We need a six-axis robot arm for loading and unloading our own machine tools. We run these cells two shifts a day and pay for every repair, so our fitters have to keep the arm going with hand tools. Any motor should come out without splitting the arm's joints. After that they should be able to set the axis to zero again without measuring equipment. If the control loses the waist, shoulder or elbow at full speed, the arm must stop itself and be back at work the same day.

It carries 10 kg, gripper included, with the centre of mass up to 100 mm in front of the tool flange and 50 mm off its axis. Reach is 1,468 mm from the waist axis to the wrist centre. The cycle needs 190°/s at the waist, 140 at shoulder and elbow, and 220, 150 and 320 at the three wrist axes. The waist has to turn at least 150° each way. Repeatability should be ±0.1 mm. There is coolant mist, so IP54. Keep it under 180 kg, because that's what our shop cranes can place inside a cell.

It bolts to our existing plinths, four M16 on a 250 mm square, and takes our grippers on an ISO 9409-1-40-4-M6 flange. The control cabinet exists too: 200 V servo supplies, good for 4.95 kW of motors in total. Twelve 24 V signal lines have to come out near the wrist for the gripper. We'll build about 400 a year. The arm without its cabinet should cost us no more than €9,000 to make. How you make it and who supplies it is up to you.

---

**What the load asks of each axis**

The worst case is the arm stretched out level. I place the shoulder 165 mm ahead of the waist axis and 415 mm up. The upper arm is 670 mm, and the forearm is 620 mm with its axis 130 mm above the elbow. Reach is 165 + 670 + √(620² + 130²) = 1,468 mm.

The links beyond the shoulder come to about 55 kg by estimate. With 10 kg held 100 mm ahead of the flange, the shoulder then holds about 450 N·m and the elbow about 143. The wrist's bend axis sees 98 N × 0.21 m = 21 N·m from the load and 1 to 2 from the wrist itself. Flange roll sees 98 N × 0.05 m = 5 N·m. In a hard stop at 3 g the load weighs 300 N.

Every kilogram at the wrist costs the shoulder about 13 N·m, against 6.6 at the elbow. Mass therefore has to stay near the base.

**Six drives from 4.95 kW**

Speed sets the ratios, since the motors run at 3,000 rpm. The flange motor alone may reach 6,000.

| Axis | Motor | Ratio | rpm at full speed | Rated / peak N·m |
|---|---|---|---|---|
| Waist | 1.5 kW | 80 | 2,533 | 305 / 915 |
| Shoulder | 1.7 kW | 120 | 2,800 | 519 / 1,500 |
| Elbow | 0.75 kW | 120 | 2,800 | 167 / 412 |
| Forearm roll | 0.4 kW | 80 | 2,933 | 51 / 127 |
| Wrist bend | 0.4 kW | 120 | 3,000 | 31 / 70 |
| Flange roll | 0.2 kW | 96 | 5,120 | 10 / 30 |

The shoulder is limited by its motor: 5.41 N·m × 120 × 0.8 = 519. It covers 450, so I leave out a spring balancer and its upkeep. The waist carries no weight. With about 68 kg·m² stretched out, 915 N·m brings it to speed in roughly a quarter of a second.

Cheap planetary gearboxes have too much backlash for ±0.1 mm at 1.5 m. Axes 1 to 3 get cycloidal reducers, whose own bearings also carry the links. Axes 4 to 6 get strain-wave units on crossed-roller bearings.

**Motor on the waist axis, cables round it**

A hollow waist reducer would let the cables rise through the middle, but it needs an extra gear stage and a motor at the side. The cost aim decides against it. The motor stands on the axis, and its long input gear reaches down through a solid-centre reducer.

The harness lies in a trough round the reducer's pedestal, in a 34 mm spring sleeve. It forms two runs joined by a bend that rolls round at half the waist's turn. The trough is 138 mm high under its cover ring, which leaves a bend radius of (138 − 34) / 2 = 52 mm.

**One cheek at the shoulder, a hollow upper arm**

A fork at the shoulder would add a bearing and close the axis to the cables. The upper arm hangs on one side of a single cheek instead. Motor and reducer fill the axis from one side, and the harness enters from the other.

The upper arm is a hollow ductile-iron casting with 8 mm walls, narrowing to 90 mm. At that waist its section modulus is about 39 cm³, so even the shoulder's full 1,500 N·m gives about 40 MPa. The same section in aluminium would bend more than twice as far, and 180 kg leaves room for iron here. From the elbow housing outward I change to A356 aluminium, because the lever is long.

**Keeping the wrist short**

A flange motor inside the wrist would push the flange out by about its own length of 97 mm. The load alone would then take 98 N × 0.303 m = 29.7 of the bend axis's 31 N·m. Both wrist motors therefore lie across the forearm and drive by toothed belts along its two sides. A mitre pair turns the flange drive through the bend axis, and the flange face stays 106 mm from the wrist centre. The price is that bending the wrist also turns the flange drive, which the controller must correct.

The roll motor sits beside the elbow and drives a hollow reducer by belt. The wrist's leads pass through its middle in an acetal tube with a 24 mm bore.

**When the control loses an axis**

A stretched arm at full waist speed carries about 375 J by estimate. A rubber stop for that has no room beside the motor, so a soft S355 pin, 20 mm thick, meets a steel block at 171° and bends. It yields at about 16 kN: 20³/6 × 345 N/mm² over a lever of 28 mm. As it bends the steel hardens, and the force rises to an estimated 21 kN. Pin and holder lift out from above through a 54 × 26 mm window.

Shoulder and elbow have room for polyurethane buffers at both ends of travel. The shoulder's are 50 × 40 mm and take an estimated 240 J, or 3.1 J/cm³. The elbow's are 30 × 20 mm and take 55 J, or 3.9 J/cm³.

**Making 400 a year**

Six hollow, irregular castings suit sand moulds. Die-casting tools would not pay back at this volume, and weldments would need more fitting and stress relief. Sand casting asks for about 1.5° of draft, 3 mm of stock on machined faces and openings that hold the cores. The base is grey iron, the turntable and upper arm ductile iron.

Lids and motor plates are laser-cut steel. The two oval belt covers are vacuum-formed ABS, whose tool is cheap. Shafts, pulleys and caps are turned, and the gears are case-hardened 16MnCr5. Motors, reducers, belts, bearings, seals, glands and connectors are bought.

**Cables that twist instead of bending**

At the next three joints the harness runs along the axis and twists. Loose cores bear about 360° per metre.

- Shoulder: 120° on 800 mm, 150° per metre.
- Elbow: 108° on 640 mm, 170° per metre.
- Forearm roll: 170° on 540 mm, 315° per metre, with two loose turns in the forearm's neck.

The harness divides at a connector behind the elbow cap, so the wrist's part can be changed alone. A 12-pole M12 socket on top of the forearm serves the gripper. No air line runs through the arm.

**Building it and getting back in**

Assembly goes from the floor up: waist reducer into the base, turntable, upper arm with both its reducers, elbow, forearm, wrist. Each motor goes in after its joint is bolted together, so it also comes out without splitting it. Hand holes in tower, upper arm and forearm reach the harness clamps. Grease ports on both sides of each cycloidal reducer let new grease push out the old.

A 6 mm pin through two reamed holes sets axes 1 to 3 to zero. A gauge blade in matching notches sets axes 4 and 5. For axis 6 a gauge stands in the tool flange's pin hole and meets a notch in the wrist.

**Check against the brief**

- Reach: met, 1,468 mm.
- Payload at the stated offset: rated torque holds it on every axis, with the shoulder at about 450 of 519 N·m, the elbow at 143 of 167 and, with the wrist bent square, forearm roll at about 23 of 51. Average torque over the real cycle is to be tested. In a 3 g stop wrist bend needs 300 N × 0.21 m = 63 N·m and about 4 more for the wrist itself, too close to its peak of 70 to pass on an estimate. The wrist's own share must be worked out from its drawn mass, and the stop softened if the sum goes over. The flange unit's bearing then sees 300 N × 0.14 m = 42 N·m; the supplier must confirm that.
- Speeds: met by ratio and motor speed on all six axes, but wrist bend has nothing in hand, at 3,000 of 3,000 rpm.
- Waist travel: met, 170° each way.
- Repeatability and two-shift life: to be tested.
- Mass: met, 161 kg.
- Plinth, tool flange, 200 V supply, 4.95 kW and twelve lines: met, by four 18 mm holes on a 250 mm square, four M6 on a 40 mm circle, 200 V motors that add up to 4.95 kW, and the 12-pole socket.
- IP54: to be tested. Lids and the waist are sealed, but the joints from shoulder to wrist bend rely on narrow gaps and on the seals of their bought units. The oval covers' foam gaskets are EPDM, which oil in the coolant swells, so they must change to NBR foam.
- Motor changes: met, all six come out from outside with hex keys. The brake leaves with the motor, so whatever hangs on that axis must be taken off, propped or slung first. A round sling holds on the upper arm just short of the elbow hub, and on the forearm's neck just behind the fork.
- Zeroing: met on axes 1 to 3, whose reamed holes take a standard 6 mm dowel pin. Axes 4 to 6 have their notches, but the blade and the axis 6 gauge aren't in the model yet and must be drawn.
- Overrun: stops are fitted on all three axes; energy and same-day repair are to be tested.
- €9,000: not costed; bought units and castings must be priced before release. The solid-centre waist reducer, missing balancer, iron castings and laser-cut lids serve it.

Weak spots: the forearm roll belt goes round the wrist's leads, so they must be unplugged to change it. The same leads twist closest to their limit. A pneumatic gripper needs a hose outside the arm.

design.py (build123d, millimetres) builds the pieces and their assembly, and ends with product, the parts list, where each made piece names the folder of its shop programs. Its other words: bodies: what moves as one, the first standing still; joins: how the copies of a body hold; joints: a tree, each at 0 in the pose drawn; couples: gears, screws, belts and cables; cables: drawn only; order: each copy with the way it comes from, and how far; show: about six seconds of the product at work; stands: false if it is held, hung or bolted down; mounted: what a wall, door or bench holds; yearly: how many are made in a year; spec: the ratings, loads, sizes and flows of such a product; drives: what moves each axis; tools: tool points with their payload. Part 1 of 5:

FILE: design.py
"""Six-axis industrial arm, 10 kg payload, 1468 reach."""

import math
from functools import cache
from typing import NamedTuple

from build123d import *


ADD, CUT, KEEP = Mode.ADD, Mode.SUBTRACT, Mode.INTERSECT

# ---------------------------------------------------------------- axes
SHOULDER_AHEAD, SHOULDER_HIGH = 165, 415
ARM_LENGTH, ELBOW_OFFSET, FOREARM_LENGTH, FLANGE_AHEAD = 670, 130, 620, 106
# Zero is the upper arm upright and the forearm level; plus is forward and down.
SHOULDER_ANGLE, ELBOW_ANGLE = -38.5, -2.5
WRIST_ANGLE = -(SHOULDER_ANGLE + ELBOW_ANGLE)

STOCK = 3  # left on cast faces for machining
DRAFT, BLEND = 1.5, 3  # of the castings
LEAD = 0.5  # lead-in chamfer
BREAK = 0.3  # the castings' cut edges that lie open to the hand are broken so much; not drawn
PLAY = 0.015  # off the radius of a spigot
RUN = 0.04  # running gap inside a bought unit
GASKET_T, GASKET_GAP = 1, 0.8  # rubber, free and squeezed
FOAM_T, FOAM_GAP = 3, 2  # foam, free and squeezed
PITCH = {3: 0.5, 4: 0.7, 5: 0.8, 6: 1, 8: 1.25, 10: 1.5, 16: 1.5, 32: 1.5}  # 16 and 32 are gland threads
CLEAR = {3: 3.4, 4: 4.5, 5: 5.5, 6: 6.6, 8: 9, 10: 11}
HEAD = {3: 5.5, 4: 7, 5: 8.5, 6: 10, 8: 13, 10: 16}
SINK = {3: 6.5, 4: 8, 5: 10, 6: 11, 8: 14, 10: 17.5}
SEAL_WASHER, SEAL_WASHER_T = {5: (5.7, 9), 6: (6.7, 10)}, 1  # bonded seals: bore, outside
HEX_KEY = {3: 2.5, 4: 3, 5: 4, 6: 5, 8: 6, 10: 8}


# ---------------------------------------------------------------- bought drives
class Servo(NamedTuple):
    """An AC servo motor with brake and absolute encoder, on its standard square flange."""
    title: str
    frame: float
    length: float
    notch: float  # the corners are cut away from here outward; 0: chamfered, with bores for the screws
    cap: tuple  # encoder cap: radius, height, edge
    flange: float
    pilot: float
    pcd: float
    screw: int
    shaft: float
    shaft_l: float
    key: float
    socket: float  # behind the flange
    plug: tuple  # long, wide, high
    cable: float
    grams: int


SMALL_PLUG, LARGE_PLUG = (24, 16, 12), (24, 30, 26)  # for 15 A and for 30 A
WAIST_MOTOR = Servo("1.5 kW 200 V 3000 rpm, 100 frame", 100, 167, 33, (), 12, 95, 115, 8, 19, 45, 6, 154, LARGE_PLUG, 10, 5600)
SHOULDER_MOTOR = Servo("1.7 kW 200 V 3000 rpm, 130 frame", 130, 178, 0, (46, 35, 25), 12, 110, 145, 8, 22, 55, 6, 95, LARGE_PLUG, 10, 9200)
ELBOW_MOTOR = Servo("750 W 200 V 3000 rpm, 80 frame", 80, 150, 23, (), 8, 70, 90, 6, 19, 35, 6, 62, SMALL_PLUG, 9, 2900)
ROLL_MOTOR = Servo("400 W 200 V 3000 rpm, 60 frame", 60, 93, 19.5, (30, 17, 2), 7, 50, 70, 5, 14, 30, 5, 45, SMALL_PLUG, 9, 1400)
FLANGE_MOTOR = Servo("200 W 200 V 3000 rpm (6000 at most), 60 frame", 60, 80, 19.5, (28, 17, 3), 7, 50, 70, 5, 14, 30, 5, 62, SMALL_PLUG, 9, 1100)
PILOT_H, KEY_H, MOTOR_CHAMFER_R = 3, 2.4, 84
SEAM_W, SEAM_DEEP, END_SHIELD = 1, 0.5, 20  # between a motor's frame and its end shields
CAP_NECK = (4, 7)  # an encoder cap as wide as its frame is necked ahead of its rim: depth, length


class Cycloidal(NamedTuple):
    """A two-stage cycloidal reducer; z runs from the carrier's face away from the motor."""
    size: int
    flange_r: float
    body_r: float
    carrier_r: float
    flange: tuple
    length: float
    case_pcd: float
    case_screw: int
    carrier_pcd: float
    carrier_screw: int
    carrier_turns: tuple  # where its pairs of screws lie
    dowel_at: float
    module: float
    teeth: int  # of input gear and one spur gear together
    crank_r: float
    room_r: float
    grams: int

    @property
    def crank_at(self):
        return self.module * self.teeth / 2

    @property
    def pilot(self):
        return self.length + 1 - self.flange[1]

    @property
    def discs(self):
        return self.flange[0] - 5, self.flange[1] - 5


WAIST_RV = Cycloidal(40, 95, 80, 67.5, (31, 55), 65, 175, 8, 76, 10, (30, 90, 150), 52, 1, 72, 9, 69, 9300)  # 412 N m, 1029 at peak
SHOULDER_RV = Cycloidal(60, 91.5, 76, 70, (31, 55), 69.5, 168, 8, 100, 10, (-26, 0, 26), 50, 1, 72, 9, 69, 8900)  # compact type, 600 N m, 1500 at peak
ELBOW_RV = Cycloidal(20, 72.5, 61.5, 52.5, (25, 45), 55, 134, 6, 88, 8, (-26, 0, 26), 44, 0.8, 68, 7, 53, 4700)  # 167 N m, 412 at peak
PINS, THROW, CASE_SCREWS = 40, 1.3, 16
WAIST_TEETH, SHOULDER_TEETH, ELBOW_TEETH, BACKLASH = 24, 18, 17, 0.08
CARRIER_WALL, COLLAR, GEAR_ROOM = 32, 5, 21
SHANK_R, CORED_R, SEAL_R, SEAL_W = 17.5, 16, 23.5, 7  # lip seal 35 x 47 x 7
GREASE_ROOM_R, GREASE_ROOM = 24.5, 12  # between that seal and the carrier
PORT, PORT_THREAD, PORT_DEEP = 10, 15, 7.5  # grease ports: size, thread, and how far behind the carrier's face
FACE_RING, FACE_GROOVE = (54, 2), (26.5, 29.5, 1.5)  # O-ring 54 x 2 and its groove
DOWEL, DOWEL_L = 8, 20
DOWEL_SLOT = (DOWEL + 1, DOWEL + 2 * PLAY)  # along the radius and across it: the pilot alone centres a carrier, and its dowel only clocks it
ZERO_PIN, ZERO_RIB_R = 6, 7  # axes 1 to 3 are zeroed by a pin through two reamed holes
NOTCH_L, NOTCH_W, NOTCH_DEEP = 10, 2, 3  # axes 4 to 6 are zeroed by a gauge blade in their notches


class Wave(NamedTuple):
    """A strain-wave unit on its crossed-roller bearing; z runs from the output face to the input."""
    size: int
    ratio: int
    output_r: float
    output_pcd: float
    output_screw: int
    body_r: float
    flange_r: float
    flange: tuple
    case_pcd: float
    case_screw: int
    grams: int


BEND_WAVE = Wave(17, 100, 19, 25, 5, 31.5, 39.5, (24, 32), 71, 4, 680)
FLANGE_WAVE = Wave(14, 80, 15.5, 17, 4, 28, 36.5, (27, 34), 64, 3, 520)
# the hollow size 25 unit of axis 4, whose bearing runs under 258 N m of tilt and bears 1500 at rest; z runs forward from its fixed face
ROLL_RATIO, ROLL_FIXED_R, ROLL_RING_R, ROLL_RING, ROLL_FIXED_PCD, ROLL_RING_PCD, ROLL_SCREWS = 50, 42.5, 55, (24, 46), 72, 101, 12
ROLL_PILOTS, ROLL_SHAFT_R, ROLL_BORE_R, ROLL_SHAFT_BACK, ROLL_SHAFT_PCD, ROLL_SPLINE_R = (28, 32), 20, 14.5, -21, 34.5, 32

# ---------------------------------------------------------------- belts, HTD 5M
BELT_PITCH, BELT_W, BELT_BACK, PITCH_LINE = 5, 9, 1.6, 0.57
TOOTH_R, TOOTH_HIGH, TOOTH_ROOT_R = 1.49, 2.06, 0.43  # the belt's tooth
GROOVE_R, GROOVE_DEEP, GROOVE_FLARE, GROOVE_TIP_R = 1.6, 2.2, 6, 0.5  # the pulley's groove
MOTOR_TEETH, WRIST_TEETH, ROLL_TEETH = 20, 24, 32
PULLEY_HUB, PULLEY_TEETH, PULLEY_RIM = 10, (18, 29), 1  # from the motor's flange
BELT_PLANE = sum(PULLEY_TEETH) / 2
ROLL_CENTRES, BEND_CENTRES, FLANGE_CENTRES = 124.6, 245, 157.5  # belts 380, 600 and 425 long
PLATE_L, PLATE_W, PLATE_T, PLATE_SCREWS, SLOT_TRAVEL, ROLL_TRAVEL = 94, 62, 5, (78, 40), 3, 6
STUB_R, STUB_FLAT = 4, 3.3  # the wrist's input shafts
STUB_KEY, STUB_KEY_L, STUB_KEYSEAT, STUB_KEY_AT = 2, 16, 1.2, PULLEY_HUB + 9  # key DIN 6885 A 2 x 2 x 16

# ---------------------------------------------------------------- base
FOOT, FOOT_T, FOOT_CORNER, FOOT_PITCH = 300, 20, 22, 250
DRUM_R, DRUM_BORE_R, DRUM_TOP = 148, 137.5, 149
V_RING_R, V_RING_W, V_RING_H, V_RING_SEAT = 142.5, 6.5, 8, 144  # V-ring VL-275 on the drum
V_RING_FACE = V_RING_SEAT + V_RING_H
PEDESTAL_R, FLOOR_T = 100, 12
GUARD_BORE_R, GUARD_TOP = 95.6, 135  # the pedestal's collar, which keeps the harness off the waist stop
BASE_PORT_Z, PORT_RIB = 63, (20, 74)  # the rib that carries the grease port across the trough: width, top
ANCHOR_FACE_R = 16.5  # DIN 974, for a washer ISO 7089 M16
BOX_END, BOX_W, BOX_LOW, BOX_TOP, BOX_WALL = 214, 164, 8, 124, 14
BOX_MID, BOX_H = (BOX_LOW + BOX_TOP) / 2, BOX_TOP - BOX_LOW
PANEL_W, PANEL_H, PANEL_T, PANEL_SEAT = 152, 106, 5, 180
PANEL_SCREWS, PANEL_CORNERS, PANEL_SIDE_UP = (140, 95), (138, 95), 10  # on each side, and at the corners
SOCKET_DOWN, SOCKET_CUT, SOCKET_SCREWS = 21, (112, 36), (130, 32)  # bulkhead housing, size 24B
BOARD_W, BOARD_H, BOARD_T, BOARD_UP, BOARD_SCREWS, STANDOFF_L = 112, 38, 1.6, 19, (103, 30), 10
CELL_X, CELL_PITCH, BOARD_PLUG = -16, 18, (40, 0)
HOLDER_PEGS, HOLDER_PEG_D = [(-23.24, 6), (23.24, -6)], 2.64  # Keystone 2460
EARTH_UP, EARTH_FACE, EARTH_R = 12, 103, 8  # boss on the pedestal
HARNESS_Y, SLEEVE_D, LOOP_R = 36, 34, 119  # the harness in its spring sleeve
# The loop's upper run lies between a shelf, cast across that part of the trough which its bend never reaches, and a cover ring under the turntable
SHELF_TOP, SHELF_ENDS, SHELF_RAMP = 122, (-48, 103), 24
COVER_RING_R, COVER_RING_T, COVER_RING_GAP, COVER_RING_PCD = (78, 140), 2, (70, 114), 168
WAIST_ZERO_R, WAIST_ZERO_TURN, WAIST_ZERO_TOP = 157, 62, 136
# The waist stop meets at 171 degrees. Its soft pin bends some 35 degrees under 21 kN and takes up the 375 J of an overrun at
# full speed, reach and load. Its holder lifts out behind the waist motor, through a window that passes the bent pin
STOP_R, STOP_TURN, STOP_PIN_R, STOP_TIP_R = 88, -7, 10, 6.5
STOP_TIP, STOP_NECK, STOP_END, STOP_SCREW = 128, 138, 186, 6
HOLDER_SEAT, HOLDER_TOP, HOLDER_SCREWS, HOLDER_SINK = 180, 192, 74, 6
HOLDER_FLANGE, HOLDER_SPIGOT = (58, 18), (28, 13)  # ovals: between centres, radius
HOLDER_RING, HOLDER_RING_R, HOLDER_GROOVE = (47, 1.5), 15.3, (2, 1.15)  # O-ring 47 x 1.5 round the spigot; its groove's width and depth
BLOCK_R, BLOCK_TURN, BLOCK_T, BLOCK_STEPS = (80.5, 95), 18, 8, [(20, 16), (15, 25)]  # the dog's foot and head: width, height
BASE_PORT_TURN = 90 + STOP_TURN  # the grease port and its rib run midway between two screws of the reducer's case

# ---------------------------------------------------------------- turntable
RIM_R, RIM_LOW, RIM_TOP, RIM_BORE_R, RIM_UNDER = 164, 140, 172, 151, 160
DECK_X, DECK_R, DECK_TOP, DECK_TIP, DECK_WALL = -8, 137, 233, 101, 10
DECK_HOLES = [(0, -75), (24, -76), (24, -106), (82, -80)]
SLOT_NEAR, SLOT_FAR = -60, 70
TOWER_TOP, TOWER_KNEE, TOWER_TIP, TOWER_FRONT = 284, 45, 86, -112
CHEEK_R, CHEEK_NEAR, CHEEK_FAR, SHROUD_R = 105, -20, 72, 97
CHEEK_BACK = CHEEK_R - SHOULDER_AHEAD
LEG_TOE, LEG_FAR_TOE, LEG_KNEE = -159, -140, (-256, 367)
GUSSET_R, GUSSET_CORNER = 25, 12  # between leg and tower: over the tower's top, and in the slot's corner
RIB_T, RIB_EDGE, RIB_TURN, RIB_TAIL = 8, -68, 41, 200
CHEEK_POCKET_R, SHOULDER_MOTOR_SEAT, WAIST_MOTOR_SEAT = 86, -12, 174
WAIST_CARRIER, SHOULDER_CARRIER = WAIST_MOTOR_SEAT - CARRIER_WALL, SHOULDER_MOTOR_SEAT + CARRIER_WALL
BOSS_R, WAIST_PAD = 75, (100, 100, 6)  # round the waist carrier, and under its motor
HAND_HOLE, HAND_HOLE_Z, HAND_FACE, HAND_RIM = (84, 80, 10), 227, 140, 13  # on the tower's far side
OUTLET_X, OUTLET_Z, RISER_Y, CLAMP_Z = -12, 243, 102, 197  # its lid carries the harness's gland and clamp
WAIST_LEAD_Y, SHOULDER_LEAD_AT, GROMMET_D = 43, (-135, 309), 38  # these holes pass the large plugs, which need 35.4 with the lead at their side
# Solid polyurethane buffers meet the upper arm 1 to 2 degrees past each end of axes 2 and 3. An overrun at full speed, reach and load
# brings 240 J at the shoulder and 55 J at the elbow, rotor and weight included: 3.1 and 3.9 J/cm3, over half their height
SHOULDER_BUFFER, ELBOW_BUFFER = (25, 40, 10), (15, 20, 8)  # radius, height, stud
BUFFER_AT, FORWARD_STOP_AT, FORWARD_STOP_TURN = (OUTLET_X, 114), (-174, 114, 237.5), 43  # on the tower, and on a lug of the leg
FORWARD_LUG_T, STRUT_T, STRUT_FOOT = 14, 18, (-104, -70)
WAIST_PORT_TURN, WAIST_PORT_SLOPE, WAIST_PORT_BOSS = 30, 20, (70, 110)
SHOULDER_ZERO_R = 109
DECK_SEAM, DECK_STEP = 4, 1.5  # under the deck's top edge
# Three eye bolts DIN 580 M10 stand round the centre of mass: in the deck, and on cheek and tower
EYE, EYE_DEEP, CHEEK_EYE_Y, EYE_FACE_R = 10, 20, 8, 13
TOWER_EYE, TOWER_EYE_SINK = (33, 93), 1.5  # its ring turns clear of the buffer and the waist motor's plug, on a spot face at the knee

# ---------------------------------------------------------------- upper arm: X along it, Z away from the cheek
ARM_PARTING, ARM_WALL, ARM_EDGE = 112, 8, 12
ARM_ROWS = [(30, 83), (105, 67), (180, 56), (255, 49), (335, 46), (415, 45), (495, 46), (575, 50), (655, 57)]  # along, half width
ARM_NEAR, ARM_FAR = (91, 86), (152, 134)  # its flat faces at the shoulder and at the elbow
SHOULDER_HUB_R, SHOULDER_HUB_FAR = 102, 160
ELBOW_HUB_R, ELBOW_HUB_FAR = 76, 140
HUB_WINDOW_R, LID_T, LID_RIM = 40, 4, 14
MID_WINDOW_SPAN, MID_WINDOW_R, MID_WINDOW_X, MID_PAD = 72, 19, 335, 148  # the hand hole at the harness clamp
HUB_PAD_R, MID_PAD_R, MID_PAD_DRAFT = HUB_WINDOW_R + LID_RIM + 2, MID_WINDOW_R + LID_RIM + 1, 2  # under the lids
HUB_PORT_TURNS, HUB_PORT_BEHIND, FIXTURE_PCD = (135, 90), 12.5, 56
ARM_EARTH_X, ARM_EARTH_FACE, ARM_RUN_Z = -28, 132, 117  # earth screw, and the harness in its clamp
SHOULDER_ZERO_Z, ELBOW_ZERO_Z, ELBOW_ZERO_R = (76, 120), 57.5, 9  # rib and boss for the zeroing pins

# ---------------------------------------------------------------- elbow: X along the forearm, Y up, Z toward the upper arm
BARREL_R, BARREL_RIM_R, BARREL_NEAR, BARREL_FAR, BARREL_BORE_R = 80, 74, -62, 54, 73.5
ELBOW_POCKET_R, ELBOW_MOTOR_SEAT, ELBOW_MOTOR_TURN = 59, -20, 138
ELBOW_CARRIER = ELBOW_MOTOR_SEAT + CARRIER_WALL
WEB_HALF, WEB_FOOT = 50, (62, 20)
ROLL_TUBE_R, ROLL_ROOM_R, ROLL_MOUTH_R = 55, 45, 41.5
BULKHEAD_BACK, BULKHEAD_FRONT, BULKHEAD_HALF = 92, 102, 58
BELT_PAD_BACK, BELT_PAD_HALF = 56, 44
BELT_WAY, BELT_WAY_W, BELT_WAY_X = 27, 19, 82
LUG_DOWN, LUG_R, LUG_T = 88, 12, 12
# One horn behind the upper arm's hub carries both buffers
FRONT_STOP_AT, REAR_STOP_AT, REAR_STOP_TURN, STOP_Z = (85, 61), (-2.5, 106), 224, 100
HORN_Z, HORN_OVER_CAP = (40, 116), 60
HORN_BACK, HORN_THROAT = [(101, 92, 4), (20, 109, 10), (-4, 130, 4)], [(14, 81, 12), (44, 68, 30)]
ELBOW_PORT_TURN = 192
PASSAGE_AT, PASSAGE_TURN, PASSAGE_SLOPE, LEAD_HOLE_D = (-11, 47, -40), 38, 12, 22  # for the leads of both motors and their sealing inserts
ELBOW_CAP_T, ELBOW_CAP_FLAT, ELBOW_CAP_PCD = 14, 48, 96
TRAY_BACK, TRAY_FRONT, TRAY_HALF, TRAY_END, TRAY_LID_T = 64, 94, 42, -165, 3
INLET_AT, INLET_R = (26, 134), 21
COUPLER, COUPLER_L, COUPLER_SCREW, COUPLER_PAD = (20, 27, 2), 25, (56, 134), 41  # the wrist's connector behind the elbow cap
TRAY_BOLT_X, TRAY_BOLT_Y, TRAY_SCREW_Z, TRAY_LID_Y, TRAY_LID_Z = 82, 35, (-76, -150), 31, (-72, -140)

# ---------------------------------------------------------------- forearm: X along axis 4, Z along axis 5
NECK = [(103, 59), (175, 58), (352, 47.5)]  # along, radius over the ribs
NECK_CORE_R, NECK_RIB, NECK_WALL = (46, 40), 30, 6
FORK_BACK, FORK_R, FORK_HALF, FORK_GAP, FORK_ROOT = 352, 48, 65, 42.5, 512
FORK_MID, FORK_SPAN = (FORK_BACK + FOREARM_LENGTH) / 2, FOREARM_LENGTH - FORK_BACK
BAY_R, WELL_R, WEB_IN, WEB_OUT, LIP_R, LIP_TOP, WINDOW = 41, 38, 43, 52, 43.4, 76, 66
ROLL_SEAT, SKIRT_R = BULKHEAD_FRONT + ROLL_RING[1], ROLL_RING_R + 0.5
GUIDE_R, GUIDE_BORE_R, GUIDE_HEAD_R, GUIDE_HEAD, GUIDE_BACK, GUIDE_PCD = 14, 12, 25, (153, 158), 70, 39  # cable tube
NECK_HOLE_R = GUIDE_BORE_R + 3  # the cast wall stands back from the tube's mouth, so that the leads rub on acetal only
HATCH, HATCH_AT, HATCH_RIM, HATCH_SEAT, HATCH_T = (68, 127, 10.5), (7, 420.5), 11, 49, 3  # over both motors' plugs
SOCKET_NOTCH = (16, 37.8)  # wide, and how high over axis 4; lets a motor's socket through its window
LEAD_CLAMP_X, LEAD_CLAMP_Y, LEAD_CLAMP_Z = 388, 36.5, (14, 23, 34)  # under the hatch: user's, flange motor's and bend motor's lead
USER_SOCKET_AT, USER_MOUNT, USER_COLLAR = (428, -16), 16, 20  # its thread in the lid, and the collar under its seal
COVER_R, COVER_TOP, COVER_ROUND, COVER_T = 46.5, 88, 22, 2.7
COVER_SCREW_X, COVER_SCREW_Z = (-68, 68), 72.3

# ---------------------------------------------------------------- wrist: X along axis 6, Z along axis 5
WRIST_R, WRIST_HALF, NOSE_R, NOSE_END = 42.5, 41.5, 41, 63
CONE_R, CONE_END, FLANGE_R = (35.5, 31), 88, 25
BEND_OUTPUT, FLANGE_OUTPUT = -28, 83  # the reducers' output faces
CARTRIDGE_R, CARTRIDGE_START, CARTRIDGE_SEAT, MOUTH_R = 17.5, 22, 45, FLANGE_WAVE.flange_r  # the mouth is the reducer's pilot
TRUNNION_R, TRUNNION_PCD, TRUNNION_END, CHEEK_BEARING_AT = 27.5, 44, 56, 44
CHEEK_BEARING, MITRE_BEARING = (55, 72, 9), (12, 24, 6)  # 6811 and 6901
MITRE_MODULE, MITRE_TEETH, MITRE_TIP, MITRE_ROOT, MITRE_TOE, MITRE_BACKLASH = 2, 15, 1.8, 2.5, 11.5, 0.08
PINION_SPAN, MITRE_SPAN, SHIM_T = 30, 18, 0.5  # over both bearings; the shims are chosen to set the mesh
NECK_SEAL = (40, 52, 5)
TOOL_PCD, TOOL_RECESS_R, TOOL_RECESS, TOOL_PIN = 40, 12.5, 11, 6  # ISO 9409-1-40-4-M6, 50 h8 outside

# ---------------------------------------------------------------- harness
NEAR, USER_D, EARTH_D = 5.4, 6, 3.4  # four motor leads lie round the user lead
GLAND_H, GLAND_THREAD, GLAND_BORE_R = 28, 10, 13.5  # M32
GLAND_ON_LID, INLET_Z = LID_T + 2 * GASKET_GAP, BULKHEAD_HALF + GASKET_GAP  # each gland stands on a flat seal
CONDUIT_R, CONDUIT_WALL, CONDUIT_SEAT, BOW_BEND, BOW_SAG = 17.25, 3, 13, 60, (83, -60)  # NW 29
ARM_CLAMP_D, CLAMP_WALL, CLAMP_W = 24.5, 3, 16
BUNDLE_BEND, TONGUE, BARB = 33, 7, 0.4
COIL_R, COIL_OPENS, COIL_FIRST_TURN = 28, 80, 113  # the wrist's leads in the forearm's neck
COIL_ENDS, COIL_LANDS = (340, 304, 324), (366, 355, 366)  # where each leaves its turns, and where it runs straight again


# ================================================================ ways to draw
def cos(degrees):
    return math.cos(math.radians(degrees))


def sin(degrees):
    return math.sin(math.radians(degrees))


def tan(degrees):
    return math.tan(math.radians(degrees))


def polar(r, angle):
    return r * cos(angle), r * sin(angle)


def ring(pcd, count, start=0):
    return [polar(pcd / 2, start + 360 * k / count) for k in range(count)]


def corners(w, h, x=0, y=0):
    return [(x + a * w / 2, y + b * h / 2) for a, b in ((1, 1), (-1, 1), (-1, -1), (1, -1))]


def outline(points):
    """A closed outline through (x, y), or (x, y, corner radius)."""
    area = sum(a[0] * b[1] - a[1] * b[0] for a, b in zip(points, [*points[1:], points[0]]))
    with BuildSketch(mode=Mode.PRIVATE) as sketch:
        Polygon(*[p[:2] for p in (points if area > 0 else points[::-1])], align=None)
        for x, y, r in (p for p in points if len(p) > 2):
            fillet(sketch.vertices().sort_by_distance((x, y, 0))[0], r)
    return sketch.sketch


def rectangle(w, h, r=0, x=0, y=0):
    return outline([(*p, r) if r else p for p in corners(w, h, x, y)])


def disc(r, x=0, y=0):
    with BuildSketch(mode=Mode.PRIVATE) as sketch:
        with Locations((x, y)):
            Circle(r)
    return sketch.sketch


def oval(span, r, x=0, y=0, angle=0):
    with BuildSketch(mode=Mode.PRIVATE) as sketch:
        with Locations((x, y)):
            SlotCenterToCenter(span, 2 * r, rotation=angle)
    return sketch.sketch


def sector(r0, r1, start, end):
    """Part of a ring, anticlockwise from one angle to another."""
    with BuildSketch(mode=Mode.PRIVATE) as sketch:
        with BuildLine():
            for r in (r0, r1):
                CenterArc((0, 0), r, start, end - start)
            for angle in (start, end):
                Line(polar(r0, angle), polar(r1, angle))
        make_face()
    return sketch.sketch


def slab(sketch, z0, z1, plane=Plane.XY, mode=ADD, draft=0):
    """Extrudes a sketch from z0 to z1 of the plane; it narrows by the draft on the way."""
    if draft:
        face = sketch.face()
        narrow = Face(face.outer_wire().offset_2d(-abs(z1 - z0) * tan(draft), kind=Kind.INTERSECTION))
        return loft([plane.offset(z0) * face, plane.offset(z1) * narrow], ruled=True, mode=mode)
    return extrude(plane.offset(z0) * sketch, abs(z1 - z0), dir=plane.z_dir * (1 if z1 > z0 else -1), mode=mode)


def turned(profile, plane=Plane.XY, mode=ADD):
    """Revolves a profile of (radius, z) about the plane's z axis."""
    return revolve(plane.location * (Plane.XZ * outline(profile)), Axis(plane.origin, plane.z_dir), mode=mode)


def tube(r0, r1, z0, z1, plane=Plane.XY, mode=ADD):
    return turned([(r0, z0), (r1, z0), (r1, z1), (r0, z1)], plane, mode)


def roof(sketch, plane, z, way, half):
    """Draft on a cast face that stands across the parting; the plane's y axis is the pull."""
    rise = way * half * tan(1.1)
    with BuildPart(mode=Mode.PRIVATE) as ridge:
        slab(sketch, z, z + rise, plane)
        slab(outline([(-half, z), (half, z), (0, z + rise)]), -300, 300, Plane(plane.origin, plane.y_dir, plane.x_dir), KEEP)
    return ridge.part


def blend(builder, r, *spots):
    """Fillets the seams of a casting that pass nearest to the spots."""
    fillet([builder.edges().sort_by_distance(spot)[0] for spot in spots], r)


def facing(origin, z_dir, x_dir=None):
    return Plane(origin, x_dir or ((0, 1, 0) if abs(z_dir[0]) > 0.5 else (1, 0, 0)), z_dir)


def radial(origin, turn, slope=0):
    """A plane whose z axis points away from the upright through the origin."""
    return Plane(origin, (*polar(1, turn + 90), 0), (*polar(cos(slope), turn), sin(slope)))


def shifted(x=0, y=0, z=0):
    return Plane.XY.move(Location((x, y, z)))


ALONG = facing((0, 0, 0), (1, 0, 0))  # z runs along a link; x and y are the link's Y and Z
LENGTHWISE = facing((0, 0, 0), (1, 0, 0), (0, 0, 1))  # on a shaft's +X side; x runs along the shaft
ACROSS = facing((0, 0, 0), (0, 1, 0), (0, 0, 1))  # z runs along Y; x and y are Z and X
SIDE = Plane.XZ  # z runs toward -y
BACK = facing((0, 0, BOX_MID), (1, 0, 0))  # the connector box
EARTH_BOSS = facing((0, 0, BOX_MID + EARTH_UP), (1, 0, 0), (0, 0, 1))
HAND = facing((OUTLET_X, HAND_FACE, HAND_HOLE_Z), (0, 1, 0))  # the tower's hand hole; y points down
CHEEK = facing((-SHOULDER_AHEAD, 0, SHOULDER_HIGH), (0, 1, 0), (-1, 0, 0))  # forward, up, along axis 2
ROLL = facing((0, ELBOW_OFFSET, 0), (1, 0, 0))  # axis 4 in the elbow
TIP, MID = shifted(ARM_LENGTH), shifted(MID_WINDOW_X)  # in the upper arm
BEND = shifted(FOREARM_LENGTH)  # axis 5 in the forearm
HOLDER = facing((*polar(STOP_R, STOP_TURN), 0), (0, 0, 1), (*polar(1, 90 + STOP_TURN), 0))  # the waist's stop pin; x is the way it bends
PASSAGE = radial(PASSAGE_AT, PASSAGE_TURN, PASSAGE_SLOPE)
# The carriers' faces; z points into the reducer, and x to the motor's socket.
WAIST_DRIVE = facing((0, 0, WAIST_CARRIER), (0, 0, -1), (0, 1, 0))
WAIST_CASE = facing(WAIST_DRIVE.origin, (0, 0, -1), (*polar(1, 90 + STOP_TURN), 0))
SHOULDER_DRIVE = facing((-SHOULDER_AHEAD, SHOULDER_CARRIER, SHOULDER_HIGH), (0, 1, 0), (0, 0, -1))
ELBOW_DRIVE = facing((0, 0, ELBOW_CARRIER), (0, 0, 1), (*polar(1, ELBOW_MOTOR_TURN), 0))
SHOULDER_CASE, ELBOW_CASE = Plane.XY.offset(SHOULDER_CARRIER), TIP.offset(ELBOW_CARRIER)
# The strain-wave units' output faces in the wrist.
BEND_DRIVE = facing((0, 0, BEND_OUTPUT), (0, 0, -1))
FLANGE_DRIVE = facing((FLANGE_OUTPUT, 0, 0), (-1, 0, 0))
# The wrist motors' flanges in the forearm; z runs along the shaft, and x back to the elbow.
BEND_MOTOR_AT = facing((FOREARM_LENGTH - BEND_CENTRES, 0, -WEB_OUT), (0, 0, -1), (-1, 0, 0))
FLANGE_MOTOR_AT = facing((FOREARM_LENGTH - FLANGE_CENTRES, 0, WEB_OUT), (0, 0, 1), (-1, 0, 0))
ROLL_MOTOR_AT = facing((TRAY_BACK - PLATE_T, ELBOW_OFFSET, -ROLL_CENTRES), (1, 0, 0), (0, 0, 1))
# The stops' faces; z points at the upper arm.
FORWARD_STOP = facing(FORWARD_STOP_AT, (-cos(FORWARD_STOP_TURN), 0, sin(FORWARD_STOP_TURN)), (0, 1, 0))
FRONT_STOP, REAR_STOP = radial((*FRONT_STOP_AT, STOP_Z), -90, DRAFT), radial((*REAR_STOP_AT, STOP_Z), REAR_STOP_TURN, DRAFT)
# The wrist's leads turn from the inlet into axis 4 by two bends, and their connector lies between these; z runs along them.
COUPLER_RUN = Vector(*INLET_AT, 33.5), Vector(63.5, ELBOW_OFFSET, -3.5)
COUPLING = Plane(COUPLER_RUN[0] / 2 + COUPLER_RUN[1] / 2, z_dir=COUPLER_RUN[1] - COUPLER_RUN[0], x_dir=(COUPLER_RUN[1] - COUPLER_RUN[0]).cross(Vector(0, 1, 0)))
HATCH_FACE = facing((HATCH_AT[1], HATCH_SEAT, HATCH_AT[0]), (0, 1, 0), (0, 0, 1))
WAIST_LEAD = facing((CHEEK_BACK, WAIST_LEAD_Y, WAIST_MOTOR_SEAT + WAIST_MOTOR.socket), (1, 0, 0))


# ================================================================ machined features
class Seat(NamedTuple):
    """A round face, bore or groove, from its mouth z0 to its floor z1."""
    name: str
    plane: Plane
    r: float
    z0: float
    z1: float
    open_r: float = 0  # nothing stands inside this radius beforehand
    lead: float = 0
    groove: bool = False  # what lies inside open_r stays


class Pocket(NamedTuple):
    """A flat or pocket with round corners."""
    name: str
    plane: Plane
    w: float
    h: float
    r: float
    z0: float
    z1: float
    at: tuple = (0, 0)


class Holes(NamedTuple):
    """Like holes, from their mouths at z0 to z1."""
    name: str
    plane: Plane
    spots: list
    d: float
    z0: float
    z1: float
    kind: str = "drilled"  # drilled, reamed, tapped, or tapped through
    sink: tuple = ()  # counterbore: diameter, depth
    runs_on: float = 0  # how much further the tap drill goes, into a hollow

    @property
    def way(self):
        return 1 if self.z1 > self.z0 else -1

    @property
    def drill(self):
        """The drill's diameter and depth."""
        deep = abs(self.z1 - self.z0)
        if self.kind.startswith("tapped"):
            return round(self.d - PITCH[self.d] + 0.001, 1), deep + (self.runs_on or 3 * PITCH[self.d] * (self.kind == "tapped"))
        return (self.d - 0.2, deep + 1.5) if self.kind == "reamed" else (self.d, deep)


def machine(features):
    for f in features:
        way = 1 if f.z1 > f.z0 else -1
        if isinstance(f, Seat):
            inner = f.open_r * f.groove
            mouth = [(f.r + f.lead, f.z0), (f.r, f.z0 + way * f.lead)] if f.lead else [(f.r, f.z0)]
            turned([(inner, f.z0), *mouth, (f.r, f.z1), (inner, f.z1)], f.plane, CUT)
        elif isinstance(f, Pocket):
            slab(oval(f.w - f.h, f.r, *f.at) if f.h == 2 * f.r else rectangle(f.w, f.h, f.r, *f.at), f.z0, f.z1, f.plane, CUT)
        else:
            (d, deep), above = f.drill, 2 * (f.kind == "tapped through" and f.d > 10)
            steps = ([f.sink] if f.sink else []) + [(f.d, abs(f.z1 - f.z0))] + [(d, deep)] * (deep > abs(f.z1 - f.z0))
            profile, level = [(0, -above)], -above
            for across, down in steps:
                profile += [(across / 2, level), (across / 2, down)]
                level = down
            with BuildPart(mode=Mode.PRIVATE) as hole:
                turned([(r, f.z0 + way * z) for r, z in [*profile, (0, level)]])
            add([f.plane.location * Pos(*spot) * hole.part for spot in f.spots], mode=CUT)


def port(name, plane, mouth, room_r):
    """A plugged grease port. Each reducer has one on either side, so that new grease drives the old through it."""
    return Holes(name + " grease port", plane, [(0, 0)], PORT, mouth, mouth - PORT_THREAD, "tapped", runs_on=mouth - PORT_THREAD - room_r + 3)


def notch(plane, at, z0, z1):
    return Pocket("zeroing notch", plane, NOTCH_L, NOTCH_W, NOTCH_W / 2, z0, z1, at)


def gear(module, teeth, backlash, turn=0):
    """Involute teeth of 20 degrees, the first at the angle turn."""
    pitch = module * teeth / 2
    base, tip, root = pitch * cos(20), pitch + module, pitch - 1.25 * module
    start = max(base, root)

    def half(r):
        roll = math.acos(base / r)
        return math.degrees((math.pi * module / 2 - backlash) / (2 * pitch) + tan(20) - math.radians(20) - math.tan(roll) + roll)

    flank = [start, (start + tip) / 2, tip]
    with BuildSketch(mode=Mode.PRIVATE) as sketch:
        with BuildLine():
            for k in range(teeth):
                at, after = turn + 360 * k / teeth, turn + 360 * (k + 1) / teeth
                for side in (-1, 1):
                    ThreePointArc([polar(r, at + side * half(r)) for r in flank])
                    if start > root:
                        Line(polar(root, at + side * half(start)), polar(start, at + side * half(start)))
                ThreePointArc([polar(tip, at + side * half(tip)) for side in (-1, 0, 1)])
                ThreePointArc(polar(root, at + half(start)), polar(root, (at + after) / 2), polar(root, after - half(start)))
        make_face()
    return sketch.sketch


def hexagon(across):
    return outline(ring(across / cos(30), 6))


def case_spots(rv):
    return ring(rv.case_pcd, CASE_SCREWS, 180 / CASE_SCREWS)


def carrier_spots(rv):
    return [spot for turn in rv.carrier_turns for spot in ring(rv.carrier_pcd, 2, turn)]


def dowel_spot(rv):
    return [(0, rv.dowel_at)]


def motor_spots(motor):
    return ring(motor.pcd, 4, 45)


def carrier_sink(rv):
    return SINK[rv.carrier_screw], 1.5 * rv.carrier_screw + 2


def carrier_side(joint, rv, motor, plane):
    """The wall between a motor and its reducer's carrier."""
    back, (groove_in, groove_out, groove_deep), (sink, deep) = -CARRIER_WALL, FACE_GROOVE, carrier_sink(rv)
    outward = facing(plane.origin, tuple(plane.z_dir), tuple(plane.y_dir))  # x runs through the dowel
    return [
        Seat(f"{joint} motor pilot", plane, motor.pilot / 2, back, back + PILOT_H + 1, CORED_R, LEAD),
        Holes(f"{joint} carrier screws", plane, carrier_spots(rv), CLEAR[rv.carrier_screw], back - 2, 0, sink=(sink, deep + 2)),
        Holes(f"{joint} motor screws", plane, motor_spots(motor), motor.screw, back, back + 2 * motor.screw + 2, "tapped"),
        Seat(f"{joint} shaft way", plane, SHANK_R + 1.5, -GREASE_ROOM - SEAL_W, back + PILOT_H, CORED_R),
        Seat(f"{joint} carrier pilot", plane, rv.carrier_r, COLLAR, 0, CORED_R, LEAD),
        Seat(f"{joint} grease room", plane, GREASE_ROOM_R, 0, -GREASE_ROOM, CORED_R),
        Seat(f"{joint} seal bore", plane, SEAL_R, -GREASE_ROOM, -GREASE_ROOM - SEAL_W, CORED_R, LEAD),
        Seat(f"{joint} O-ring groove", plane, groove_out, 0, -groove_deep, groove_in, groove=True),
        Pocket(f"{joint} dowel slot", outward, *DOWEL_SLOT, DOWEL_SLOT[1] / 2, 0, -DOWEL_L / 2 - 0.5, (rv.dowel_at, 0)),
    ]


def case_side(joint, rv, plane, face_r):
    """The seat of a reducer's case."""
    seat = rv.flange[1]
    return [
        Seat(f"{joint} case face", plane, face_r, seat - STOCK, seat, rv.body_r - STOCK),
        Seat(f"{joint} case pilot", plane, rv.body_r, seat, seat + rv.pilot, rv.room_r, 2 * LEAD),
        Holes(f"{joint} case screws", plane, case_spots(rv), rv.case_screw, seat, seat + 2.5 * rv.case_screw, "tapped"),
    ]


def gear_room(rv, start):
    """The cast hollow for a reducer's spur gears and grease, as a profile of (radius, z)."""
    step, floor = rv.flange[1] + rv.pilot - STOCK, rv.length + GEAR_ROOM
    return [(0, start), (rv.body_r - STOCK + 0.6, start), (rv.body_r - STOCK, step), (rv.room_r + 0.5, step), (rv.room_r - 0.5, floor, 4), (0, floor)]


# ================================================================ base
@cache
def base_form():
    with BuildPart() as form:
        slab(rectangle(FOOT + 1, FOOT + 1, FOOT_CORNER), -STOCK, FOOT_T, draft=DRAFT)
        top = DRUM_TOP + STOCK
        turned([(0, FOOT_T), (DRUM_R, FOOT_T), (DRUM_R - (top - FOOT_T) * tan(1.1), top), (0, top)])
        low, high, half = BOX_W / 2 + 1, BOX_W / 2 - 1.4, BOX_H / 2
        slab(outline([(-low, -half), (low, -half), (high, half, 3), (-high, half, 3)]), PEDESTAL_R, BOX_END, BACK)
        blend(form, BLEND + 1, (-DRUM_R, 0, FOOT_T))
        blend(form, BLEND, (math.sqrt(DRUM_R ** 2 - (BOX_W / 2) ** 2), BOX_W / 2, BOX_MID))
        rib = oval(20, ZERO_RIB_R + 2, *polar(WAIST_ZERO_R - 10, WAIST_ZERO_TURN), WAIST_ZERO_TURN)  # for the zeroing pin
        slab(rib, FOOT_T, WAIST_ZERO_TOP, draft=1.1)
    return form.part


def shelf():
    """It carries the loop's upper run, and has a ramp at each end."""
    low, top = BOX_TOP - BOX_WALL - 1, SHELF_TOP + STOCK
    with BuildPart(mode=Mode.PRIVATE) as ledge:
        slab(sector(PEDESTAL_R - 2, DRUM_BORE_R + 2, *SHELF_ENDS), low, top)
        for end, way in zip(SHELF_ENDS, (1, -1)):
            slab(outline([(0, low + 4), (way * SHELF_RAMP, top), (0, top)]), PEDESTAL_R - 10, DRUM_R, radial((0, 0, 0), end), CUT)
    return ledge.part


@cache
def base_room():
    """The trough for the harness loop, the gear room in the pedestal, and the way to the box."""
    seat, top = WAIST_CARRIER - WAIST_RV.flange[1] + STOCK, DRUM_TOP + STOCK
    with BuildPart() as room:
        guard = [(GUARD_BORE_R - STOCK, seat, 3), (GUARD_BORE_R - STOCK, GUARD_TOP), (PEDESTAL_R, GUARD_TOP, 3)]
        track = [(DRUM_BORE_R, SHELF_TOP), (DRUM_BORE_R - STOCK, SHELF_TOP + 2 * STOCK), (DRUM_BORE_R - STOCK, top)]
        turned([(0, seat), *guard, (PEDESTAL_R, FOOT_T, 5), (DRUM_BORE_R, FOOT_T, 5), *track, (0, top)])
        add(shelf(), mode=CUT)
        wide, high = PORT_RIB
        slab(outline([(-wide / 2, 0), (wide / 2, 0), (wide / 2, high, 8), (-wide / 2, high, 8)]), PEDESTAL_R - 2, DRUM_R, radial((0, 0, 0), BASE_PORT_TURN), CUT)
        turned(gear_room(WAIST_RV, WAIST_RV.flange[1] - STOCK), WAIST_DRIVE)
        slab(rectangle(BOX_W - 2 * BOX_WALL - 6, BOX_H - 2 * BOX_WALL - 2, 6), PEDESTAL_R + 14, BOX_END, BACK)
        tube(0, EARTH_R, PEDESTAL_R - 2, EARTH_FACE + STOCK, EARTH_BOSS, CUT)
    return room.part


@cache
def base_underside():
    """The hollow under the pedestal."""
    top = WAIST_CARRIER - WAIST_RV.length - GEAR_ROOM - FLOOR_T
    with BuildPart() as room:
        turned([(0, -STOCK), (WAIST_RV.body_r, -STOCK), (WAIST_RV.body_r - 2, top, 8), (0, top)])
    return room.part


PANEL_SPOTS = corners(*PANEL_CORNERS) + [spot for side in (1, -1) for spot in ((side * PANEL_SCREWS[0] / 2, PANEL_SIDE_UP), (0, side * PANEL_SCREWS[1] / 2))]
WAIST_ZERO = [polar(WAIST_ZERO_R, WAIST_ZERO_TURN)]
BASE_PORT = port("waist", radial((0, 0, BASE_PORT_Z), BASE_PORT_TURN), DRUM_R - LEAD, WAIST_RV.room_r)
BASE_CUTS = [
    Pocket("sole", Plane.XY, FOOT + 4, FOOT + 4, 2, -STOCK, 0),
    Holes("anchor holes", Plane.XY, corners(FOOT_PITCH, FOOT_PITCH), 18, 0, FOOT_T),  # M16
    Holes("floor dowels", Plane.XY, [(100, 136), (-100, -136)], 8, 0, 12, "reamed"),
    Seat("drum top", Plane.XY, DRUM_R + 3, DRUM_TOP + STOCK, DRUM_TOP, DRUM_BORE_R - STOCK),
    Seat("loop's track", Plane.XY, DRUM_BORE_R, DRUM_TOP, SHELF_TOP + STOCK, DRUM_BORE_R - 20, groove=True),
    Seat("loop's shelf", Plane.XY, DRUM_BORE_R, SHELF_TOP + STOCK, SHELF_TOP, PEDESTAL_R, groove=True),
    Seat("collar", WAIST_DRIVE, GUARD_BORE_R, WAIST_CARRIER - GUARD_TOP, WAIST_RV.flange[1] - STOCK, GUARD_BORE_R - 2 * STOCK),
    *case_side("waist", WAIST_RV, WAIST_CASE, GUARD_BORE_R),
    Holes("zeroing pin", Plane.XY, WAIST_ZERO, ZERO_PIN, WAIST_ZERO_TOP, WAIST_ZERO_TOP - 2 * ZERO_PIN, "reamed"),
    *[Seat("anchor spot face", shifted(*spot), ANCHOR_FACE_R, FOOT_T + 1, FOOT_T - 2, 9) for spot in corners(FOOT_PITCH, FOOT_PITCH)],
    Pocket("panel recess", BACK, PANEL_W + 1, PANEL_H + 1, 8.5, BOX_END, PANEL_SEAT),
    Seat("earth face", EARTH_BOSS, EARTH_R + 1, EARTH_FACE + STOCK, EARTH_FACE),
]
BASE_JIG = [
    BASE_PORT,
    Holes("earth screw", EARTH_BOSS, [(0, 0)], 5, EARTH_FACE, EARTH_FACE - 11, "tapped"),
    Holes("panel screws", BACK, PANEL_SPOTS, 4, PANEL_SEAT, PANEL_SEAT - 10, "tapped"),
]


def make_base():
    with BuildPart() as base:
        add(base_form())
        add([base_room(), base_underside()], mode=CUT)
        tube(V_RING_R, DRUM_R, V_RING_SEAT, DRUM_TOP, mode=CUT)
        machine(BASE_CUTS + BASE_JIG)
    return base.part


# ================================================================ turntable
def deck(inset=0, low=RIM_TOP):
    """The raised drum round the waist motor's slot, which is open to the rear."""
    r, top, front, near = DECK_R - inset, DECK_TOP - inset, CHEEK_BACK - inset, SLOT_NEAR - inset
    with BuildPart(mode=Mode.PRIVATE) as block:
        edge = [(r - 1.5, top, 3)] if inset else [(r - 1.5, top - DECK_SEAM), (r - 1.5 - DECK_STEP, top - DECK_SEAM), (r - 1.5 - DECK_STEP, top, 1.5)]
        turned([(0, low), (r, low), *edge, (0, top)], shifted(DECK_X))
        plan = [(-RIM_R, -RIM_R), (DECK_TIP - inset, -RIM_R), (DECK_TIP - inset, near, 3), (front, near, 12 + inset), (front, CHEEK_FAR - inset), (-RIM_R, CHEEK_FAR - inset)]
        slab(outline(plan), low, top, mode=KEEP)
    return block.part

def tower(inset=0, low=RIM_TOP):
    """The tall far half of the deck, which slopes down to the rear and holds the harness."""
    r, top, front = DECK_R - inset, TOWER_TOP - inset, TOWER_FRONT + inset
    with BuildPart(mode=Mode.PRIVATE) as block:
        turned([(0, low), (r, low), (r - 3, top), (0, top)], shifted(DECK_X))
        side = [(front, low), (TOWER_TIP - inset, low), (TOWER_TIP - inset, DECK_TOP + 6 - inset / 2), (TOWER_KNEE - inset / 2, top, 12), (front, top)]
        slab(outline(side), -SLOT_FAR - inset, -RIM_R, SIDE, KEEP)
    return block.part


def leg(inset=0, low=RIM_TOP):
    """The cheek's leg, which leans forward from the rim."""
    near, far, back = CHEEK_NEAR + inset, CHEEK_FAR - inset, CHEEK_BACK - inset
    knee, high = LEG_KNEE
    foot = outline([(LEG_TOE + 1.3 * inset, near), (back, near), (back, far), (LEG_FAR_TOE + 1.3 * inset, far)])
    top = outline([(knee + 1.3 * inset, near), (back, near), (back, far), (knee + 1.3 * inset, far)])
    with BuildPart(mode=Mode.PRIVATE) as block:
        loft([Plane.XY.offset(low) * foot, Plane.XY.offset(high) * top], ruled=True)
    return block.part


def leg_gusset():
    """Leads the pull in the leg's back into the tower's wall."""
    inside, toe, top = CHEEK_BACK - DECK_WALL, CHEEK_BACK + GUSSET_R + 2, TOWER_TOP + GUSSET_R + 2
    near, far = SLOT_FAR - GUSSET_CORNER - 2, SLOT_FAR + DECK_WALL
    side = [(inside, RIM_TOP), (toe, RIM_TOP), (toe, TOWER_TOP), (CHEEK_BACK, TOWER_TOP, GUSSET_R), (CHEEK_BACK, top), (inside, top)]
    plan = [(inside, near), (CHEEK_BACK, near), (CHEEK_BACK, SLOT_FAR, GUSSET_CORNER), (toe, SLOT_FAR), (toe, far), (CHEEK_BACK, far, BLEND), (inside, CHEEK_FAR)]
    with BuildPart(mode=Mode.PRIVATE) as gusset:
        slab(outline(side), -near, -far, SIDE)
        slab(outline(plan), RIM_TOP, top, mode=KEEP)
    return gusset.part


def cheek_rib():
    """The rib round the front of the shoulder motor; it fades out at the top."""
    with BuildPart(mode=Mode.PRIVATE) as rib:
        with BuildSketch(mode=Mode.PRIVATE) as band:
            Circle(CHEEK_R)
            Circle(CHEEK_R - RIB_T, mode=CUT)
            add(outline([(0, 0), polar(3 * CHEEK_R, -RIB_TURN), (3 * CHEEK_R, 2 * CHEEK_R), (0, 2 * CHEEK_R)]), mode=KEEP)
            add(rectangle(RIB_T, RIB_TAIL, 0, CHEEK_R - RIB_T / 2, -RIB_TAIL / 2), rotation=-RIB_TURN)
        slab(band.sketch, CHEEK_NEAR, RIB_EDGE, CHEEK)
        fade = outline([(-1, 3 - CHEEK_NEAR), (CHEEK_R - RIB_T - 4, -RIB_EDGE), (CHEEK_R - RIB_T - 4, 5 - RIB_EDGE), (-1, 5 - RIB_EDGE)])
        slab(fade, 0, 2 * CHEEK_R, facing(CHEEK.origin, (0, 0, 1), (-1, 0, 0)), CUT)
    return rib.part


WAIST_PORT = port("waist", radial((0, 0, WAIST_CARRIER - 1.5), WAIST_PORT_TURN, WAIST_PORT_SLOPE), WAIST_PORT_BOSS[1], GREASE_ROOM_R + 1)
SHOULDER_PORT = port("shoulder", facing((-SHOULDER_AHEAD, SHOULDER_CARRIER - PORT_DEEP, SHOULDER_HIGH), (1, 0, 0)), CHEEK_R, GREASE_ROOM_R)
EYES = [(*DECK_HOLES[0], DECK_TOP), (*TOWER_EYE, TOWER_TOP - TOWER_EYE_SINK), (-SHOULDER_AHEAD, CHEEK_EYE_Y, SHOULDER_HIGH + CHEEK_R - 1)]
TOWER_LID = (HAND_HOLE[0] + 2 * HAND_RIM, HAND_HOLE[1] + 2 * HAND_RIM, 8)
TOWER_LID_SPOTS = [(a * (HAND_HOLE[0] + HAND_RIM) / 2, b * (HAND_HOLE[1] + HAND_RIM) / 2) for a in (-1, 0, 1) for b in (-1, 0, 1) if a or b]
HOLDER_SPOTS, COVER_RING_SPOTS = ring(HOLDER_SCREWS, 2), ring(COVER_RING_PCD, 4, 45)


def forward_lug():
    """The seat of the shoulder's forward buffer, on the leg and on a strut that takes the blow down to the rim."""
    r, root = SHOULDER_BUFFER[0] + 1, FORWARD_STOP_AT[1] - CHEEK_FAR + DECK_WALL
    edges = [FORWARD_STOP.from_local_coords((0, side * (r - 8), -FORWARD_LUG_T / 2)) for side in (1, -1)]
    (low, high), (toe, heel) = sorted(((p.X, p.Z) for p in edges), key=lambda p: p[1]), STRUT_FOOT
    with BuildPart(mode=Mode.PRIVATE) as lug:
        slab(outline([(-root, -r), (r, -r, r - 1), (r, r, r - 1), (-root, r)]), 0, -FORWARD_LUG_T, FORWARD_STOP)
        strut = outline([low, (toe, RIM_TOP - 1), (heel, RIM_TOP - 1), (heel, RIM_TOP + 20), high])
        slab(strut, -FORWARD_STOP_AT[1] - STRUT_T / 2, STRUT_T / 2 - FORWARD_STOP_AT[1], SIDE)
    return lug.part


def hand_frame():
    half, low, high = TOWER_LID[0] / 2 + 1, HAND_HOLE_Z - RIM_TOP, HAND_HOLE_Z - TOWER_TOP
    return outline([(-half, low), (half, low), (half, high, 12), (-half, high, 12)])


@cache
def turntable_form():
    with BuildPart() as form:
        boss = WAIST_CARRIER - COLLAR - STOCK
        turned([(0, boss), (BOSS_R, boss), (BOSS_R + 0.3, RIM_LOW), (RIM_R, RIM_LOW), (RIM_R - 0.8, RIM_TOP, 8), (0, RIM_TOP)])
        slab(rectangle(*WAIST_PAD), RIM_TOP, WAIST_MOTOR_SEAT + STOCK, draft=5)
        add([deck(), tower(), leg(), cheek_rib()])
        tube(0, CHEEK_R, CHEEK_NEAR, CHEEK_FAR, CHEEK)
        slab(rectangle(CHEEK_R, SHOULDER_HIGH - LEG_KNEE[1], 0, -CHEEK_R / 2, (LEG_KNEE[1] - SHOULDER_HIGH) / 2), CHEEK_NEAR, CHEEK_FAR, CHEEK)
        for y in (-DECK_R, DECK_R, SLOT_FAR):
            blend(form, BLEND + 1, (DECK_X, y, RIM_TOP))
        blend(form, 8, (CHEEK_BACK - 40, CHEEK_NEAR, DECK_TOP))
        blend(form, BLEND, (RIB_T - CHEEK_R - SHOULDER_AHEAD, CHEEK_NEAR, SHOULDER_HIGH))
        add(leg_gusset())
        # bosses for the waist's stop and grease port, and the frame of the hand hole
        slab(oval(HOLDER_FLANGE[0], HOLDER_FLANGE[1] + 1), RIM_TOP, HOLDER_SEAT + STOCK, HOLDER, draft=DRAFT)
        tube(0, PORT, *WAIST_PORT_BOSS, WAIST_PORT.plane)
        slab(hand_frame(), -28, STOCK, HAND)
        add(forward_lug())
        # the motor's pocket, and the shroud over the reducer
        tube(0, CHEEK_POCKET_R - STOCK, CHEEK_NEAR, SHOULDER_MOTOR_SEAT - STOCK, CHEEK, CUT)
        floor = SHOULDER_CARRIER + COLLAR + STOCK
        turned([(0, floor), (SHROUD_R - STOCK, floor, 4), (SHROUD_R - STOCK, CHEEK_FAR), (0, CHEEK_FAR)], CHEEK, CUT)
    return form.part


@cache
def turntable_room():
    """The hollow under the rim and inside deck, tower and leg."""
    with BuildPart() as room:
        add(leg(DECK_WALL))
        front, back, wall = TOWER_FRONT + DECK_WALL, CHEEK_BACK - DECK_WALL, SLOT_FAR + DECK_WALL
        way = [(front, CHEEK_FAR - 16), (back, CHEEK_FAR - 16), (back, wall, DECK_WALL), (CHEEK_BACK + 2, wall), (CHEEK_BACK + 2, wall + 2), (front, wall + 2)]
        slab(outline(way), RIM_UNDER, TOWER_TOP - DECK_WALL)  # passes the large plugs from the tower into the leg
        tube(0, CHEEK_R + 1, CHEEK_NEAR, CHEEK_FAR + 20, CHEEK, CUT)
        add([deck(DECK_WALL, RIM_UNDER), tower(DECK_WALL, RIM_UNDER)])
        land = V_RING_FACE - STOCK
        turned([(BOSS_R + 0.3, RIM_LOW), (RIM_BORE_R + 0.5, RIM_LOW), (RIM_BORE_R, land), (V_RING_R, land), (V_RING_R - 1, RIM_UNDER), (BOSS_R + 1, RIM_UNDER)])
        with BuildPart(mode=Mode.PRIVATE) as mouth:  # eases the harness up into the tower
            turned([(0, RIM_UNDER), (DRUM_BORE_R, RIM_UNDER), (DRUM_BORE_R - 15, RIM_UNDER + 20), (0, RIM_UNDER + 20)])
            slab(rectangle(70, 40, 5, OUTLET_X + 12, LOOP_R), RIM_UNDER, RIM_UNDER + 20, mode=KEEP)
        add(mouth.part)
        slab(rectangle(*HAND_HOLE), -34, STOCK, HAND)
        slab(disc(GROMMET_D / 2 + 1, *SHOULDER_LEAD_AT), -CHEEK_NEAR - DECK_WALL, 2 - SHOULDER_CARRIER, SIDE)  # room for the shoulder's plug to turn in
        for x, y, top in [*EYES[:2], (*BUFFER_AT, TOWER_TOP)]:
            tube(0, EYE, top - EYE_DEEP, top, shifted(x, y), CUT)
        slab(disc(ZERO_RIB_R + 2, 0, -SHOULDER_ZERO_R), CHEEK_FAR - DECK_WALL - 6, CHEEK_FAR, CHEEK, CUT)
    return room.part


TURNTABLE_CUTS = [
    Seat("waist collar", WAIST_DRIVE, BOSS_R + 2, COLLAR + STOCK, COLLAR),
    Pocket("waist motor seat", Plane.XY, WAIST_PAD[0] + 1, WAIST_PAD[1] + 1, 6, WAIST_MOTOR_SEAT + STOCK, WAIST_MOTOR_SEAT),
    *carrier_side("waist", WAIST_RV, WAIST_MOTOR, WAIST_DRIVE),
    Seat("V-ring face", Plane.XY, RIM_BORE_R - LEAD, V_RING_FACE - STOCK, V_RING_FACE, V_RING_R - 2, groove=True),
    Pocket("stop holder's seat", HOLDER, HOLDER_FLANGE[0] + 2 * HOLDER_FLANGE[1] + 3, 2 * HOLDER_FLANGE[1] + 3, HOLDER_FLANGE[1] + 1.5, HOLDER_SEAT + STOCK, HOLDER_SEAT),
    Pocket("stop holder's window", HOLDER, HOLDER_SPIGOT[0] + 2 * HOLDER_SPIGOT[1], 2 * HOLDER_SPIGOT[1], HOLDER_SPIGOT[1], HOLDER_SEAT, RIM_UNDER - 1),
    Seat("eye bolt's face", shifted(*EYES[2][:2]), EYE_FACE_R, EYES[2][2] + 1, EYES[2][2]),
    Seat("eye bolt's face", shifted(*TOWER_EYE), EYE_FACE_R, TOWER_TOP, TOWER_TOP - TOWER_EYE_SINK),
    Holes("waist zeroing pin", Plane.XY, WAIST_ZERO, ZERO_PIN, RIM_LOW, RIM_TOP + 1, "reamed"),
    Holes("shoulder zeroing pin", CHEEK, [(0, -SHOULDER_ZERO_R)], ZERO_PIN, CHEEK_FAR, CHEEK_FAR - 9, "reamed"),
    Seat("shoulder motor pocket", CHEEK, CHEEK_POCKET_R, CHEEK_NEAR, SHOULDER_MOTOR_SEAT),
    Seat("shroud", CHEEK, SHROUD_R, CHEEK_FAR, SHOULDER_CARRIER + COLLAR),
    *carrier_side("shoulder", SHOULDER_RV, SHOULDER_MOTOR, SHOULDER_DRIVE),
    Pocket("hand hole's face", HAND, TOWER_LID[0] + 24, TOWER_LID[1] + 18, 10, STOCK, 0, (0, -8)),
    Holes("tower lid screws", HAND, TOWER_LID_SPOTS, 5, 0, -9, "tapped"),
]
TURNTABLE_JIG = [
    Holes("bracket holes", Plane.XY, DECK_HOLES[1:], 5, DECK_TOP, DECK_TOP - DECK_WALL, "tapped through"),
    *[Holes("eye bolt", shifted(x, y), [(0, 0)], EYE, top, top - EYE_DEEP, "tapped through" if k < 2 else "tapped") for k, (x, y, top) in enumerate(EYES)],
    Holes("stop holder's screws", HOLDER, HOLDER_SPOTS, 8, HOLDER_SEAT, HOLDER_SEAT - 12, "tapped"),  # blind, as they lie outside the O-ring
    Holes("cover ring screws", Plane.XY, COVER_RING_SPOTS, 4, RIM_UNDER, RIM_UNDER + 7, "tapped"),
    Holes("forward buffer", FORWARD_STOP, [(0, 0)], SHOULDER_BUFFER[2], 0, -EYE_DEEP, "tapped"),
    WAIST_PORT,
    SHOULDER_PORT,
    Holes("rear buffer", Plane.XY, [BUFFER_AT], SHOULDER_BUFFER[2], TOWER_TOP, TOWER_TOP - EYE_DEEP, "tapped through"),
    Holes("waist lead", WAIST_LEAD, [(0, 0)], GROMMET_D, 0, -DECK_WALL),
    Holes("shoulder lead", SIDE, [SHOULDER_LEAD_AT], GROMMET_D, -CHEEK_NEAR, -CHEEK_NEAR - DECK_WALL),
]


def cored_way(plane):
    """The cast hole through the wall between a motor and its reducer."""
    with BuildPart() as way:
        tube(0, CORED_R, -CARRIER_WALL - STOCK, COLLAR + STOCK, plane)
    return way.part


def make_turntable():
    with BuildPart() as turntable:
        add(turntable_form())
        add([turntable_room(), cored_way(WAIST_DRIVE), cored_way(SHOULDER_DRIVE)], mode=CUT)
        machine(TURNTABLE_CUTS + TURNTABLE_JIG)
    return turntable.part
